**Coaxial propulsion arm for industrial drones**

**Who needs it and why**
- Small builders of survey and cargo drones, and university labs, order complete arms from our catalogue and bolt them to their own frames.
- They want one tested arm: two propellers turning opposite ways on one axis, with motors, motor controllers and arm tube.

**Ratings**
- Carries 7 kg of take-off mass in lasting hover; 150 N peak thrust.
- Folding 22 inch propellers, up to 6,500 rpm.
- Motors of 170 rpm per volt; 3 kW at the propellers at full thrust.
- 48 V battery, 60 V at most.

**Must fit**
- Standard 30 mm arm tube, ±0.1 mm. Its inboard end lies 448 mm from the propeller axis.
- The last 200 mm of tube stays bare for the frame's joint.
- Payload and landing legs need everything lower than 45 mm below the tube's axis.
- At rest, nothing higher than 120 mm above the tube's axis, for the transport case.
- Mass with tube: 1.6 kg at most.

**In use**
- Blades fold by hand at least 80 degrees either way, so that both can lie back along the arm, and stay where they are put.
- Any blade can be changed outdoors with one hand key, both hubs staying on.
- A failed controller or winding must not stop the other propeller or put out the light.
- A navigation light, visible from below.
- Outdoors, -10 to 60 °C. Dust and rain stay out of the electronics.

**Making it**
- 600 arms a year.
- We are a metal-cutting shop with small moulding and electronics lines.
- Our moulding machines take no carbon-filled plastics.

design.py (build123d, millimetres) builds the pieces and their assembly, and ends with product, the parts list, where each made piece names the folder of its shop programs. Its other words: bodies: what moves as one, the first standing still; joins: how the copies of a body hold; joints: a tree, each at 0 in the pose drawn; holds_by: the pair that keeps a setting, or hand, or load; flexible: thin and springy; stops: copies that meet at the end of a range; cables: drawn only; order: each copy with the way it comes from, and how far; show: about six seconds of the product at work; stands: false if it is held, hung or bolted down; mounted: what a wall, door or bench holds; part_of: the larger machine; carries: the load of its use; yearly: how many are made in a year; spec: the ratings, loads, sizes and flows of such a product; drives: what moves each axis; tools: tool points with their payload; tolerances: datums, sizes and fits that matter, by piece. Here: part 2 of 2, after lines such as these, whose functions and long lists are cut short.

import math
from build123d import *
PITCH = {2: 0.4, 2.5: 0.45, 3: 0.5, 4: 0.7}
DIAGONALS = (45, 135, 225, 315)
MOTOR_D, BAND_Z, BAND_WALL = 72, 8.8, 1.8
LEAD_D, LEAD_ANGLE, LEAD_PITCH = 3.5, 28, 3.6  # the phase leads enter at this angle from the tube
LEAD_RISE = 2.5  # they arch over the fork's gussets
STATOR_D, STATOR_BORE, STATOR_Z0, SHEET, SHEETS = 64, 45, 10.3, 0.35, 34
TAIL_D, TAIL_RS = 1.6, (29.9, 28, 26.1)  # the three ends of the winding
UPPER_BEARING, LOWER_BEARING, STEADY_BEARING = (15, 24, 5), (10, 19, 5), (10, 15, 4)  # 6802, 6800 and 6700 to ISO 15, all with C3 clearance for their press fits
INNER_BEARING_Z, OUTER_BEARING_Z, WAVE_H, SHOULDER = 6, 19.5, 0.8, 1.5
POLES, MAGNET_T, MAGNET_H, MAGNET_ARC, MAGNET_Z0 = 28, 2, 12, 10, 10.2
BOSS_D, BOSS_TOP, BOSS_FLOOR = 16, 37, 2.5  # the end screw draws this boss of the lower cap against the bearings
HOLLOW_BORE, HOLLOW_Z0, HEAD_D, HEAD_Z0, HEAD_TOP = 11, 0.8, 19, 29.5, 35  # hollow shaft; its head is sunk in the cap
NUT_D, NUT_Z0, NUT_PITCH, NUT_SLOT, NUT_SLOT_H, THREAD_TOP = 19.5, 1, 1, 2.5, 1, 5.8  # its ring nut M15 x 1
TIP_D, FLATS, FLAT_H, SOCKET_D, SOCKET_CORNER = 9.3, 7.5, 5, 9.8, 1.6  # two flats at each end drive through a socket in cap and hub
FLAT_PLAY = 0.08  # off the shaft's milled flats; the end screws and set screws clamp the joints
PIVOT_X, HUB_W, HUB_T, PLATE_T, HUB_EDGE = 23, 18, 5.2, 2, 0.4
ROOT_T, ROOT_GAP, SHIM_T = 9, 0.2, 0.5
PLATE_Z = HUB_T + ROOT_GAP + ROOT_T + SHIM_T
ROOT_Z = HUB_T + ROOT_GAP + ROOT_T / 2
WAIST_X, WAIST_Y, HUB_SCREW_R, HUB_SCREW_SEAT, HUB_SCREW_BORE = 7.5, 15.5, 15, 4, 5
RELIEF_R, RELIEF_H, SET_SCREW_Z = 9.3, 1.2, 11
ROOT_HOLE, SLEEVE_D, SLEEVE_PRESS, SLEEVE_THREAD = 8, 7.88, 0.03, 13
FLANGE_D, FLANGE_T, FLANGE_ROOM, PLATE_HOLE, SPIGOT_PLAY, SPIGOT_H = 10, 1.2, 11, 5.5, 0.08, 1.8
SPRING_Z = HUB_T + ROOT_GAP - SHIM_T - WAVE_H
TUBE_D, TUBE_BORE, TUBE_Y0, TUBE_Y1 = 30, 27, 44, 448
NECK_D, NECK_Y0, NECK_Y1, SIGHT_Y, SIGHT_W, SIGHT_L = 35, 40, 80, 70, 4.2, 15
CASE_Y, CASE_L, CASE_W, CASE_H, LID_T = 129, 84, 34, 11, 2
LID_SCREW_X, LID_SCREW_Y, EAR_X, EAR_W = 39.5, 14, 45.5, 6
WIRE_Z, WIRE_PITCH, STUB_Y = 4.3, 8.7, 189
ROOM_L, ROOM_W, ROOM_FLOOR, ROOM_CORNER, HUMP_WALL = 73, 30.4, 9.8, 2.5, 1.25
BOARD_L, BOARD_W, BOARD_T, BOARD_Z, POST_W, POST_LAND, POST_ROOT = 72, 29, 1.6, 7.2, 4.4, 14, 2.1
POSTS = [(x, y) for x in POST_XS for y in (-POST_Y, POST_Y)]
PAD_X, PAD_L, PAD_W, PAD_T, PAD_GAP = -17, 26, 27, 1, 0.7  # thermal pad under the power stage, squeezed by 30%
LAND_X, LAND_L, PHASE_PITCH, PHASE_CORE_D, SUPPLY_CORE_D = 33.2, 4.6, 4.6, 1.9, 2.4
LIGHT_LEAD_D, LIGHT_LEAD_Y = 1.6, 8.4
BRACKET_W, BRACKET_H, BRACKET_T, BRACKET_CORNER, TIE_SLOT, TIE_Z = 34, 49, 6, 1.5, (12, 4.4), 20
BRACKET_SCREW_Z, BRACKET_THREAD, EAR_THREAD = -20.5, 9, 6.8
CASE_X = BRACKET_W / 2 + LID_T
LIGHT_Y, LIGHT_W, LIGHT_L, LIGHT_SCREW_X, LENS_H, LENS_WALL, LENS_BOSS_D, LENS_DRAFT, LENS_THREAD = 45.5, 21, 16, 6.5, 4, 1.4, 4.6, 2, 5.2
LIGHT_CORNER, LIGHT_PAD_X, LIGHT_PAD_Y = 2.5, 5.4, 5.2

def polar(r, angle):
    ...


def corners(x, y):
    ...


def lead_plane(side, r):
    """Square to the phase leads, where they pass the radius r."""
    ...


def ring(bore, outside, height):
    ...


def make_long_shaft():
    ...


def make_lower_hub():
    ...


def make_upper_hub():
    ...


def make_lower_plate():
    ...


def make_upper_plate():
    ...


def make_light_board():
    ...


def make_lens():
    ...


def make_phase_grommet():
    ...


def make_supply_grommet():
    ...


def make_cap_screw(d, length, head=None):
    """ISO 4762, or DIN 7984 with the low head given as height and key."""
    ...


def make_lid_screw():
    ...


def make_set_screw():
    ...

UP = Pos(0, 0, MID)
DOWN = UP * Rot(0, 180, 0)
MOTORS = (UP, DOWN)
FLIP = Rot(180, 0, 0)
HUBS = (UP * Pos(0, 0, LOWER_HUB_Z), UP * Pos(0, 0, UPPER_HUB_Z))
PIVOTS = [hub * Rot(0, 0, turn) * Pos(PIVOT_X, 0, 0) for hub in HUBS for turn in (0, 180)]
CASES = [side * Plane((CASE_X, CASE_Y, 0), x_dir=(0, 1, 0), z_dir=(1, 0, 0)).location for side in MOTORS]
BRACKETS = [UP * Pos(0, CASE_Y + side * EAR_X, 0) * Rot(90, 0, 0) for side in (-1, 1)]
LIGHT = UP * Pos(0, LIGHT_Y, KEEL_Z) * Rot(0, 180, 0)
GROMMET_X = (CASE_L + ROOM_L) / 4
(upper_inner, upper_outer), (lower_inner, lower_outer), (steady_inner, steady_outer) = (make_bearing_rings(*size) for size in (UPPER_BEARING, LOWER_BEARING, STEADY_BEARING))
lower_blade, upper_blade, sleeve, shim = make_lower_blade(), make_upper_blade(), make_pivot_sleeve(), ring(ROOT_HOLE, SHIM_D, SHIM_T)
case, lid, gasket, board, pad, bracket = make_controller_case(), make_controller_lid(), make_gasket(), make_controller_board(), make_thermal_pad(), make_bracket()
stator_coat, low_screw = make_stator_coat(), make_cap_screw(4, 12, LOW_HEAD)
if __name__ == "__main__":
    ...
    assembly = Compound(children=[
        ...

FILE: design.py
        DOWN * Pos(0, 0, INNER_BEARING_Z + LOWER_BEARING[2]) * ring(15, 18.7, WAVE_H),  # Lower wave washer-1
        UP * Pos(0, 0, HEAD_TOP - STEADY_BEARING[2]) * steady_inner,  # Steady bearing inner ring-1
        UP * Pos(0, 0, HEAD_TOP - STEADY_BEARING[2]) * steady_outer,  # Steady bearing outer ring-1
        UP * make_long_shaft(),  # Long shaft-1
        HUBS[0] * make_lower_hub(),  # Lower hub-1
        HUBS[0] * Pos(0, 0, PLATE_Z) * make_lower_plate(),  # Lower hub plate-1
        *[HUBS[0] * Pos(*polar(HUB_SCREW_R, angle), HUB_SCREW_SEAT) * make_cap_screw(2.5, 10) for angle in DIAGONALS],  # Hub screw with thread lock
        HUBS[1] * make_upper_hub(),  # Upper hub-1
        HUBS[1] * Pos(0, 0, PLATE_Z) * make_upper_plate(),  # Upper hub plate-1
        *[end * low_screw for end in (HUBS[1] * Pos(0, 0, PLATE_Z + PLATE_T), DOWN * Pos(0, 0, BOSS_TOP))],  # End screw with thread lock
        *[HUBS[1] * Rot(0, 0, turn) * Pos(0, -(FLATS - FLAT_PLAY) / 2 - 5, SET_SCREW_Z) * Rot(90, 0, 0) * make_set_screw() for turn in (0, 180)],  # Set screw with thread lock
        *[pivot * Pos(0, 0, ROOT_Z) * lower_blade for pivot in PIVOTS[:2]],  # Lower propeller blade
        *[pivot * Pos(0, 0, ROOT_Z) * upper_blade for pivot in PIVOTS[2:]],  # Upper propeller blade
        *[pivot * sleeve for pivot in PIVOTS],  # Pivot sleeve
        *[pivot * Pos(0, 0, SPRING_Z) * ring(9, 15.8, WAVE_H) for pivot in PIVOTS],  # Pivot wave washer
        *[pivot * Pos(0, 0, z) * shim for pivot in PIVOTS for z in (SPRING_Z + WAVE_H, PLATE_Z - SHIM_T)],  # Friction washer
        *[pivot * Pos(0, 0, PLATE_Z + PLATE_T) * low_screw for pivot in PIVOTS],  # Pivot bolt
        *[place * bracket for place in BRACKETS],  # Controller bracket
        *[place * Pos(BRACKET_W / 2, BRACKET_SCREW_Z, 0) * Rot(0, 90, 0) * make_cap_screw(3, 25) for place in BRACKETS],  # Bracket screw with thread lock
        *[place * case for place in CASES],  # Controller case
        *[place * FLIP * lid for place in CASES],  # Controller lid
        *[place * gasket for place in CASES],  # Lid gasket
        *[place * Pos(x, y, -LID_T) * FLIP * make_lid_screw() for place in CASES for x, y in corners(LID_SCREW_X, LID_SCREW_Y)],  # Lid screw with thread lock
        *[place * Pos(x, y, 0) * make_cap_screw(3, 8) for place in CASES for x, y in corners(EAR_X, LID_SCREW_Y)],  # Ear screw with thread lock
        *[place * Pos(0, 0, BOARD_Z) * FLIP * board for place in CASES],  # Controller board
        *[place * Pos(x, y, BOARD_Z - BOARD_T) * FLIP * make_cap_screw(2, 5) for place in CASES for x, y in POSTS],  # Board screw with thread lock
        *[place * Pos(PAD_X, 0, BOARD_Z) * pad for place in CASES],  # Thermal pad
        *[place * Plane((-GROMMET_X, 0, 0), x_dir=(0, 1, 0), z_dir=(1, 0, 0)).location * make_phase_grommet() for place in CASES],  # Phase grommet
        *[place * Plane((GROMMET_X, 0, 0), x_dir=(0, 1, 0), z_dir=(1, 0, 0)).location * make_supply_grommet() for place in CASES],  # Supply grommet
        LIGHT * make_light_board(),  # Light board-1
        LIGHT * Pos(0, 0, BOARD_T) * make_lens(),  # Light lens-1
        *[LIGHT * Pos(side * LIGHT_SCREW_X, 0, BOARD_T + LENS_H) * make_cap_screw(2, 10) for side in (1, -1)],  # Lens screw with nylon patch
    ])


# ---------------------------------------------------------------- product


def copies(name, *numbers):
    return [f"{name}-{n}" for n in numbers]


def made(folder, material, finish="black anodised", **more):
    return {"folder": folder, "material": material, "finish": finish, **more}


def thread(male, d, pitch, z0, z1):
    return {"threads": [{"male": male, "d": d, "pitch": pitch, "from": [0, 0, z0], "to": [0, 0, z1]}]}


def at(place, x=0, y=0, z=0):
    return [round(v, 2) for v in (place * Pos(x, y, z)).position]


def way(place, x=0, y=0, z=0):
    return [round(v, 3) for v in ((place * Pos(x, y, z)).position - place.position).normalized()]


def point(place, position, direction):
    return ["arm", at(place, *position), way(place, *direction)]


INSULATION_X = (BOARD_L + ROOM_L) / 4  # the power leads are stripped from the board's edge on


def stripped_end(case, end, y, d):
    """The bare strands of a power lead, soldered along their land; end is -1 at the front and 1 at the rear."""
    return {"d": d, "finish": "copper", "through": [point(case, (end * x, y, WIRE_Z), (end, 0, 0)) for x in (LAND_X - LAND_L / 2, INSULATION_X)]}


def phase_lead(motor, case, k):
    """From the board out through the grommet, in a loop beside the neck, and through the port to a tail of the winding."""
    inward, x = (*polar(-1, 90 - LEAD_ANGLE), 0), CASE_X + WIRE_Z
    radial = [point(motor, (*polar(r, 90 - LEAD_ANGLE), k * LEAD_PITCH), inward) for r in (MOTOR_D / 2 + 1, TAIL_RS[1 - k] + TAIL_D / 2)]
    return {"d": LEAD_D, "finish": "black rubber", "through": [
        *[point(case, (-along, k * PHASE_PITCH, WIRE_Z), (-1, 0, 0)) for along in (INSULATION_X, CASE_L / 2 + 1)],
        point(motor, (x + 4, 67, k * 6.5), (0, -1, 0)), point(Pos(0, 0, LEAD_RISE) * motor, (x + 1.5, 47, k * 4.2), (-0.3, -1, -0.1 * k)), *radial]}


def supply_lead(case, k):
    """From the board straight out through the grommet: plus, signal or minus."""
    return {"d": LEAD_D, "finish": "black rubber", "through": [point(case, (x, k * WIRE_PITCH, WIRE_Z), (1, 0, 0)) for x in (INSULATION_X, STUB_Y - CASE_Y)]}


def light_lead(side, case):
    end = (-side * LIGHT_PAD_X, LIGHT_L / 2, BOARD_T + LIGHT_LEAD_D / 2 + 0.1)
    return {"d": LIGHT_LEAD_D, "finish": "black rubber", "through": [
        point(case, (-LAND_X - 2, LIGHT_LEAD_Y, WIRE_Z), (-1, 0, 0)), point(case, (-CASE_L / 2 - 2, LIGHT_LEAD_Y, WIRE_Z), (-1, 0, 0)),
        point(UP, (side * 19.3, 73, side * LIGHT_LEAD_Y - 7), (0, -0.6, -1)), point(UP, (side * 13.5, 65, -22.5), (-side * 0.6, -0.5, -0.65)),
        point(LIGHT, (end[0], end[1] + 1, end[2]), (0, -1, 0)), point(LIGHT, (end[0], LIGHT_PAD_Y, end[2]), (0, -1, 0))]}


def put(names, direction=None, travel=40, **more):
    return {"put": [names] if isinstance(names, str) else names, **({"from": direction, "travel": travel} if direction else {}), **more}


ABOVE, BELOW = [0, 0, 1], [0, 0, -1]
LAMINATIONS = [copies("Stator lamination", *range(m * SHEETS + 1, (m + 1) * SHEETS + 1)) for m in (0, 1)]
MAGNETS = [copies("Rotor magnet", *range(m * POLES + 1, (m + 1) * POLES + 1)) for m in (0, 1)]
BLADES = copies("Lower propeller blade", 1, 2) + copies("Upper propeller blade", 1, 2)
FOLDS = ["lower right fold", "lower left fold", "upper right fold", "upper left fold"]
FOLD_LEAD, FOLD_TRAIL = 95.8, 92.2  # degrees until the leading or the trailing edge lies on a prong's end


def bearing(name, n):
    return [f"{name} bearing outer ring-{n}", f"{name} bearing inner ring-{n}"]


def pivot_parts(*numbers):
    return [c for n in numbers for c in (f"Pivot sleeve-{n}", f"Pivot bolt-{n}", f"Pivot wave washer-{n}", *copies("Friction washer", 2 * n - 1, 2 * n))]


def stator_steps(m, carrier, outward):
    return [put(carrier), *[put(sheet, outward, 20) for sheet in LAMINATIONS[m]], put(f"Stator coat-{m + 1}", in_place="poured"), put(f"Stator winding-{m + 1}", in_place="wound")]


def rotor_steps(m, cap, inward):
    """Each magnet slides into its notch. The cured bell is balanced in two planes to G6.3, 1 g mm, with epoxy putty between the magnets."""
    return [put(cap), put(f"Rotor ring-{m + 1}", inward, 10), put(MAGNETS[m], inward, 20)]


def blade_steps(plate, a, b):
    """The two blades are a pair, sorted and trimmed to within 1 g mm of mass moment about the shaft."""
    return [put(copies("Pivot wave washer", a, b), ABOVE, 15), put(copies("Friction washer", 2 * a - 1, 2 * b - 1), ABOVE, 15), put(BLADES[a - 1:b], ABOVE, 15),
            put(copies("Friction washer", 2 * a, 2 * b), ABOVE, 10), put(plate, ABOVE, 70), put(copies("Pivot bolt", a, b), ABOVE, 20)]


def controller_steps(n, inside):
    four, six = range(4 * n - 3, 4 * n + 1), range(6 * n - 5, 6 * n + 1)
    return [put(f"Controller case-{n}"), put(f"Thermal pad-{n}", inside, 15), put(f"Controller board-{n}", inside, 15), put(copies("Board screw with thread lock", *six), inside, 15),
            put([f"Phase grommet-{n}", f"Supply grommet-{n}"], inside, 15), put(f"Lid gasket-{n}", inside, 10), put(f"Controller lid-{n}", inside, 10), put(copies("Lid screw with thread lock", *four), inside, 10)]


TUBE_GRAMS, PEAK_TORQUE = 85, 2.2
AL6061, AL7075, STEEL = "aluminium 6061-T6", "aluminium 7075-T6", "stainless steel 420"
product = {
    "name": "Coaxial drone propulsion arm set, 170 KV",
    "yearly": 600,
    "pieces": {
        "Fork": made("fork", AL7075),
        "Motor base": made("motor_base", AL6061),
        "Upper stator carrier": made("upper_carrier", AL6061),
        "Lower stator carrier": made("lower_carrier", AL6061),
        "Stator lamination": made("lamination", "electrical steel M270-35A", "steel"),
        "Rotor ring": made("rotor_ring", "mild steel S235", "#1e1e1e paint"),
        "Upper bell cap": made("upper_cap", AL6061),
        "Lower bell cap": made("lower_cap", AL6061),
        "Hollow shaft": made("hollow_shaft", STEEL, "stainless steel", **thread(True, UPPER_BEARING[0], NUT_PITCH, HOLLOW_Z0, THREAD_TOP)),
        "Ring nut with thread lock": made("ring_nut", "stainless steel 303", "stainless steel", **thread(False, UPPER_BEARING[0], NUT_PITCH, NUT_Z0, INNER_BEARING_Z - 1)),
        "Bearing spacer": made("bearing_spacer", "stainless steel 303", "stainless steel"),
        "Lower bearing spacer": made("lower_spacer", "stainless steel 303", "stainless steel"),
        "Long shaft": made("long_shaft", STEEL, "blackened steel"),
        "Lower hub": made("lower_hub", AL7075),
        "Upper hub": made("upper_hub", AL7075),
        "Lower hub plate": made("lower_plate", AL7075),
        "Upper hub plate": made("upper_plate", AL7075),
        "Lower propeller blade": made("lower_blade", "PA6-GF30", "#2b2b2b plastic"),
        "Upper propeller blade": made("upper_blade", "PA6-GF30", "#2b2b2b plastic"),
        "Pivot sleeve": made("pivot_sleeve", STEEL, "stainless steel", **thread(False, 4, PITCH[4], PLATE_Z + SPIGOT_H - SLEEVE_THREAD, PLATE_Z + SPIGOT_H)),
        "Controller bracket": made("bracket", AL6061),
        "Controller case": made("controller_case", AL6061),
        "Controller lid": made("controller_lid", "aluminium 5052-H32"),
        "Controller board": made("controller_board", "FR4", "green"),
        "Lid gasket": made("gasket", "foam", "black rubber"),  # closed-cell silicone foam
        "Thermal pad": made("thermal_pad", "silicone", "grey rubber"),  # soft ceramic-filled gap pad, 5 W/m K, with adhesive on both sides
        "Phase grommet": made("phase_grommet", "silicone", "black rubber"),
        "Supply grommet": made("supply_grommet", "silicone", "black rubber"),
        "Light board": made("light_board", "FR4", "white"),
        "Light lens": made("lens", "PC", "clear"),
        "Arm tube": {"bought": "carbon fibre tube 30 x 27 x 404, 3K weave", "material": "carbon fibre", "finish": "#222222 plastic", "grams": TUBE_GRAMS},
        # The maker buys the powder and fuses it onto the hot, bonded stack; the wound stator is tested at 500 V
        "Stator coat": {"bought": "insulating epoxy resin powder, class H, fused on as a 0.2 mm slot insulation", "material": "epoxy resin", "finish": "#3f7a2a paint", "grams": 2.5},
        # The maker buys the wire and winds it on the teeth, eight coils in series to a phase; each coil is drawn as one block
        "Stator winding": {"bought": "enamelled copper wire 0.85 mm, 180 C, wound as the three-phase winding of a 6412 brushless motor, 9 turns a tooth in delta, 170 KV 48 V", "material": "copper", "finish": "copper", "grams": 43},
        "Rotor magnet": {"bought": "neodymium arc magnet N45SH 12 x 5.8 x 2, nickel plated", "material": "neodymium", "finish": "nickel", "grams": 1.05},
        "Upper bearing inner ring": {"bought": "BEARING 6802"},
        "Upper bearing outer ring": {"bought": "BEARING 6802"},
        "Lower bearing inner ring": {"bought": "BEARING 6800"},
        "Lower bearing outer ring": {"bought": "BEARING 6800"},
        "Steady bearing inner ring": {"bought": "ball bearing 6700VV C3, 10 x 15 x 4, non-contact seals", "material": "bearing steel 100Cr6", "finish": "steel", "grams": 0.7},
        "Steady bearing outer ring": {"bought": "ball bearing 6700VV C3, 10 x 15 x 4, non-contact seals", "material": "bearing steel 100Cr6", "finish": "steel", "grams": 1.2},
        # The wave washers are drawn as plain rings of their fitted height
        "Upper wave washer": {"bought": "wave spring washer 20 x 23.7, free height 1.6, for bearing preload", "material": "spring steel", "finish": "steel", "grams": 0.3, "flexible": True},
        "Lower wave washer": {"bought": "wave spring washer 15 x 18.7, free height 1.6, for bearing preload", "material": "spring steel", "finish": "steel", "grams": 0.2, "flexible": True},
        "Pivot wave washer": {"bought": "wave spring washer 9 x 15.8 x 0.2, three waves, free height 1.4, 55 N at 0.8", "material": "stainless spring steel 301", "finish": "stainless steel", "grams": 0.2, "flexible": True},
        "Friction washer": {"bought": "acetal washer 8 x 16 x 0.5", "material": "acetal (POM)", "finish": "black plastic", "grams": 0.1},
        "Port grommet": {"bought": "oval rubber grommet 3.7 x 10.9 for a 2 mm wall", "material": "rubber EPDM", "finish": "black rubber", "grams": 0.2},
        **{name: {"bought": f"DIN 7984 low head cap screw M4x12, stainless A4-80{lock}", "material": "stainless steel 316", "finish": "stainless steel", "grams": 1.8, **thread(True, 4, PITCH[4], 0, -12)}
           for name, lock in (("Pivot bolt", ", with thread lock"), ("End screw with thread lock", ""))},
        **{name: {"bought": size, "finish": "stainless steel"} for name, size in {
            "Set screw with thread lock": "ISO4026 M3x5", "Hub screw with thread lock": "ISO4762 M2.5x10",
            "Clamp screw with thread lock": "ISO4762 M3x12", "Carrier screw with thread lock": "ISO4762 M3x12", "Lug screw": "ISO4762 M3x20", "Lug washer": "ISO7089 M3", "Lug nut": "ISO10511 M3",
            "Bracket screw with thread lock": "ISO4762 M3x25", "Ear screw with thread lock": "ISO4762 M3x8", "Lid screw with thread lock": "ISO10642 M2x6", "Board screw with thread lock": "ISO4762 M2x5", "Lens screw with nylon patch": "ISO4762 M2x10"}.items()},
    },
    "bodies": {
        "arm": ["Fork-1"],
        "lower propeller": ["Upper bell cap-1", "Rotor ring-1", *MAGNETS[0], "Hollow shaft-1", "Ring nut with thread lock-1", "Bearing spacer-1", *copies("Upper bearing inner ring", 1, 2),
                            "Steady bearing outer ring-1", "Lower hub-1", "Lower hub plate-1", *copies("Hub screw with thread lock", 1, 2, 3, 4), *pivot_parts(1, 2)],
        "upper propeller": ["Lower bell cap-1", "Rotor ring-2", *MAGNETS[1], "Long shaft-1", "Lower bearing spacer-1", *copies("Lower bearing inner ring", 1, 2), "Steady bearing inner ring-1",
                            "Upper hub-1", "Upper hub plate-1", *copies("End screw with thread lock", 1, 2), *copies("Set screw with thread lock", 1, 2), *pivot_parts(3, 4)],
        **{fold.replace("fold", "blade"): [blade] for fold, blade in zip(FOLDS, BLADES)},
    },

    "joins": [
        *[[clamp, "Arm tube-1", "clamp"] for clamp in ("Fork-1", *copies("Controller bracket", 1, 2))],
        *[[sheet, carrier, "glue"] for sheets, carrier in zip(LAMINATIONS, ("Upper stator carrier-1", "Lower stator carrier-1")) for sheet in sheets],
        *[[f"Stator coat-{m + 1}", other, "glue"] for m in (0, 1) for other in (LAMINATIONS[m][0], LAMINATIONS[m][-1], f"Stator winding-{m + 1}")],  # fused on the stack; the winding is varnished
        *[[magnet, f"Rotor ring-{m + 1}", "glue"] for m in (0, 1) for magnet in MAGNETS[m]],
        ["Rotor ring-1", "Upper bell cap-1", "glue"], ["Rotor ring-2", "Lower bell cap-1", "glue"],
        ["Hollow shaft-1", "Upper bell cap-1", "press"],
        *[[f"Pivot sleeve-{n}", "Lower hub-1" if n < 3 else "Upper hub-1", "press"] for n in (1, 2, 3, 4)],
        *[[f"{motor} bearing outer ring-{n}", f"{motor} stator carrier-1", "glue"] for motor in ("Upper", "Lower") for n in (1, 2)],
        # The journals are ground to k5 and the steady bearing's seat to N6; they are drawn at their nominal sizes
        *[[f"{motor} bearing inner ring-{n}", shaft, "press"] for motor, shaft in (("Upper", "Hollow shaft-1"), ("Lower", "Long shaft-1")) for n in (1, 2)],
        ["Steady bearing outer ring-1", "Hollow shaft-1", "press"],
        *[[f"Thermal pad-{n}", f"Controller {face}-{n}", "glue"] for face in ("case", "board") for n in (1, 2)],
        *[[f"{end} grommet-{n}", f"Controller case-{n}", "glue"] for end in ("Phase", "Supply") for n in (1, 2)],  # bedded in RTV silicone
        *[[grommet, "Motor base-1", "snap"] for grommet in copies("Port grommet", 1, 2)],
    ],
    "joints": [
        {"name": "upper motor", "type": "hinge", "on": "arm", "moves": "lower propeller", "at": at(UP, z=OUTER_BEARING_Z), "axis": ABOVE},
        {"name": "lower motor", "type": "hinge", "on": "arm", "moves": "upper propeller", "at": at(DOWN, z=OUTER_BEARING_Z), "axis": BELOW},
        *[{"name": fold, "type": "hinge", "on": "lower propeller" if n < 2 else "upper propeller", "moves": fold.replace("fold", "blade"), "at": at(PIVOTS[n], z=ROOT_Z),
           "axis": ABOVE if n < 2 else BELOW, "range": [-FOLD_TRAIL, FOLD_LEAD], "holds_by": [f"Friction washer-{2 * n + 2}", BLADES[n]]} for n, fold in enumerate(FOLDS)],
    ],
    "stops": [{"joint": fold, "at": end, "between": [BLADES[n], "Lower hub-1" if n < 2 else "Upper hub-1"]} for n, fold in enumerate(FOLDS) for end in (-FOLD_TRAIL, FOLD_LEAD)],
    # Direct drive at 0.056 N m/A. Rated: the controller's lasting 20 A, 33 W in the hot winding; 7 kg of take-off mass, the set's own included, hover on 1.0 N m.
    # Full thrust takes 39 A at 6,500 rpm. The controllers brake electrically, no harder than keeps the supply under 62 V, and need no encoder.
    "drives": [{"joint": joint, "by": [f"Stator winding-{n}", f"Rotor ring-{n}"], "rated": 1.1, "peak": PEAK_TORQUE, "speed": 39000, "brake": False} for n, joint in ((1, "upper motor"), (2, "lower motor"))],
    "tools": [{"on": "Arm tube-1", "at": at(UP, y=TUBE_Y1), "payload_kg": 7}],  # it has no tool: the aircraft's weight hangs on the end of the tube
    # Rails: VBAT, 48 V (60 V at most), 35 A at full thrust and 60 A at most to each controller, from the airframe's 12-cell pack and its plug by the outer two rear leads, 12 AWG in FEP, 3.5 across;
    #   +12V, 0.3 A, from each board's step-down converter, for its gate drivers and the light; +3V3, 0.1 A, from a second converter, for processor, amplifiers and CAN.
    # Upper motor: bridge of the right controller, three 14 AWG phase leads. Lower motor: the left controller, likewise.
    # The boards measure and limit phase current, supply voltage and temperature; any fuse is the airframe's. Throttle pulses and CAN come by the middle rear lead; without them the bridge is off.
    # Light: a two-core lead from each controller, with a diode in every core, so that no current passes from one controller to the other. The rear leads are drawn as stubs of the 1,200 mm that go on to the airframe
    "cables": [
        *[phase_lead(motor, case, k) for motor, case in zip(MOTORS, CASES) for k in (-1, 0, 1)],
        *[supply_lead(case, k) for case in CASES for k in (-1, 0, 1)],
        *[stripped_end(case, -1, k * PHASE_PITCH, PHASE_CORE_D) for case in CASES for k in (-1, 0, 1)],
        *[stripped_end(case, 1, k * WIRE_PITCH, SUPPLY_CORE_D) for case in CASES for k in (-1, 1)],
        *[light_lead(side, case) for side, case in zip((1, -1), CASES)],
    ],
    "order": [
        {"group": "upper rotor", "steps": [*rotor_steps(0, "Upper bell cap-1", BELOW), put("Hollow shaft-1", ABOVE), put(bearing("Steady", 1), ABOVE, 10)]},
        {"group": "upper motor", "steps": [
            *stator_steps(0, "Upper stator carrier-1", ABOVE), put(bearing("Upper", 1), BELOW, 15), put("Bearing spacer-1", ABOVE, 20), put("Upper wave washer-1", ABOVE, 10),
            put(bearing("Upper", 2), ABOVE, 10), put("@upper rotor", ABOVE), put("Ring nut with thread lock-1", BELOW, 10)]},
        # Each lower bearing is pressed onto the shaft by its inner ring, while its outer ring is free or slides
        {"group": "shaft", "steps": [put("Long shaft-1"), put(bearing("Lower", 1), BELOW, 35), put("Lower bearing spacer-1", BELOW, 30)]},
        {"group": "lower stator", "steps": [
            *stator_steps(1, "Lower stator carrier-1", BELOW), put("Lower wave washer-1", ABOVE, 20), put("@shaft", ABOVE, 50), put(bearing("Lower", 2), BELOW, 20)]},
        {"group": "lower rotor", "steps": rotor_steps(1, "Lower bell cap-1", ABOVE)},
        {"group": "lower hub", "steps": [put("Lower hub-1"), put(copies("Pivot sleeve", 1, 2), BELOW, 20)]},
        {"group": "upper propeller", "steps": [put("Upper hub-1"), put(copies("Pivot sleeve", 3, 4), BELOW, 20), *blade_steps("Upper hub plate-1", 3, 4)]},
        put("Fork-1"), put("Light board-1", BELOW, 10), put("Light lens-1", BELOW, 10), put(copies("Lens screw with nylon patch", 1, 2), BELOW, 15),
        put("Motor base-1", ABOVE), put(copies("Lug washer", 1, 2, 3, 4), BELOW, 10), put(copies("Lug screw", 1, 2, 3, 4), BELOW, 25), put(copies("Lug nut", 1, 2, 3, 4), ABOVE, 10),
        *[put(f"Port grommet-{n}", way(lead_plane(side, 0).location, z=-1), 6) for n, side in ((1, 1), (2, -1))],
        # The phase leads are soldered to the windings and sleeved beforehand, and go out through the ports as the stators come on;
        # the compound round the lower bearings cures only now, with the shaft standing in the steady bearing
        put("@upper motor", ABOVE), put("@lower stator", BELOW, 130), put(copies("Carrier screw with thread lock", 1, 2, 3, 4), BELOW),
        put("@lower rotor", BELOW), put("End screw with thread lock-2", BELOW, 15),
        put("Arm tube-1", [0, 1, 0], 50), put(copies("Clamp screw with thread lock", 1, 2), [1, 0, 0], 20),
        *[put(f"Controller bracket-{n}", [0, 1, 0], TUBE_Y1 - NECK_Y1 + 10) for n in (1, 2)],
        # The leads of motors and light are drawn through the grommets and soldered to the open side of the boards; each controller is then closed beside the tube
        *[{"group": f"controller {n}", "steps": controller_steps(n, [-side, 0, 0])} for n, side in ((1, 1), (2, -1))],
        put("@controller 1", [1, 0, 0], 20), put(copies("Ear screw with thread lock", 1, 2, 3, 4), [1, 0, 0], 30),
        put("@controller 2", [-1, 0, 0], 20), put(copies("Ear screw with thread lock", 5, 6, 7, 8), [-1, 0, 0], 30),
        put(copies("Bracket screw with thread lock", 1, 2), [1, 0, 0], 30),
        put("@lower hub", ABOVE, 80), put(copies("Hub screw with thread lock", 1, 2, 3, 4), ABOVE, 20), *blade_steps("Lower hub plate-1", 1, 2),
        put("@upper propeller", ABOVE, 20), put("End screw with thread lock-1", ABOVE, 15),
        put("Set screw with thread lock-1", [0, -1, 0], 10), put("Set screw with thread lock-2", [0, 1, 0], 10),
    ],
    "show": [
        {"move": dict(zip(FOLDS, (85, -85, -85, 85))), "seconds": 1.2},
        {"move": dict.fromkeys(FOLDS, 0), "seconds": 1.2},
        {"light": True, "seconds": 0.4},
        {"move": {"upper motor": 1440, "lower motor": 1440}, "seconds": 3.6, "steady": True},
    ],
    "carries": [{"on": [hub], "newtons": lift, "way": ABOVE} for hub, lift in (("Upper hub-1", 90), ("Lower hub-1", 60))],  # 15 kgf at most; the lower propeller works in the other's wash
    # The sleeve's seat is tight in every H7 bore: it alone keeps the sleeve from turning while the locked bolt is undone
    "tolerances": {"Pivot sleeve": {"features": [{"at": [(ROOT_HOLE + SLEEVE_PRESS) / 2, 0, HUB_T / 2], "size": [-0.005, 0.018]}]}},
    "stands": False,
    "mounted": ["Arm tube-1"],
    "part_of": "multirotor drone",
    "spec": {"grams": 1306 + TUBE_GRAMS, "volts": 48, "watts": 3000, "rpm": 6500, "celsius": [-10, 60], "use": "vehicle, outdoor",
             "loads": [{"joint": motor, "newton_metres": PEAK_TORQUE} for motor in ("upper motor", "lower motor")]},
}
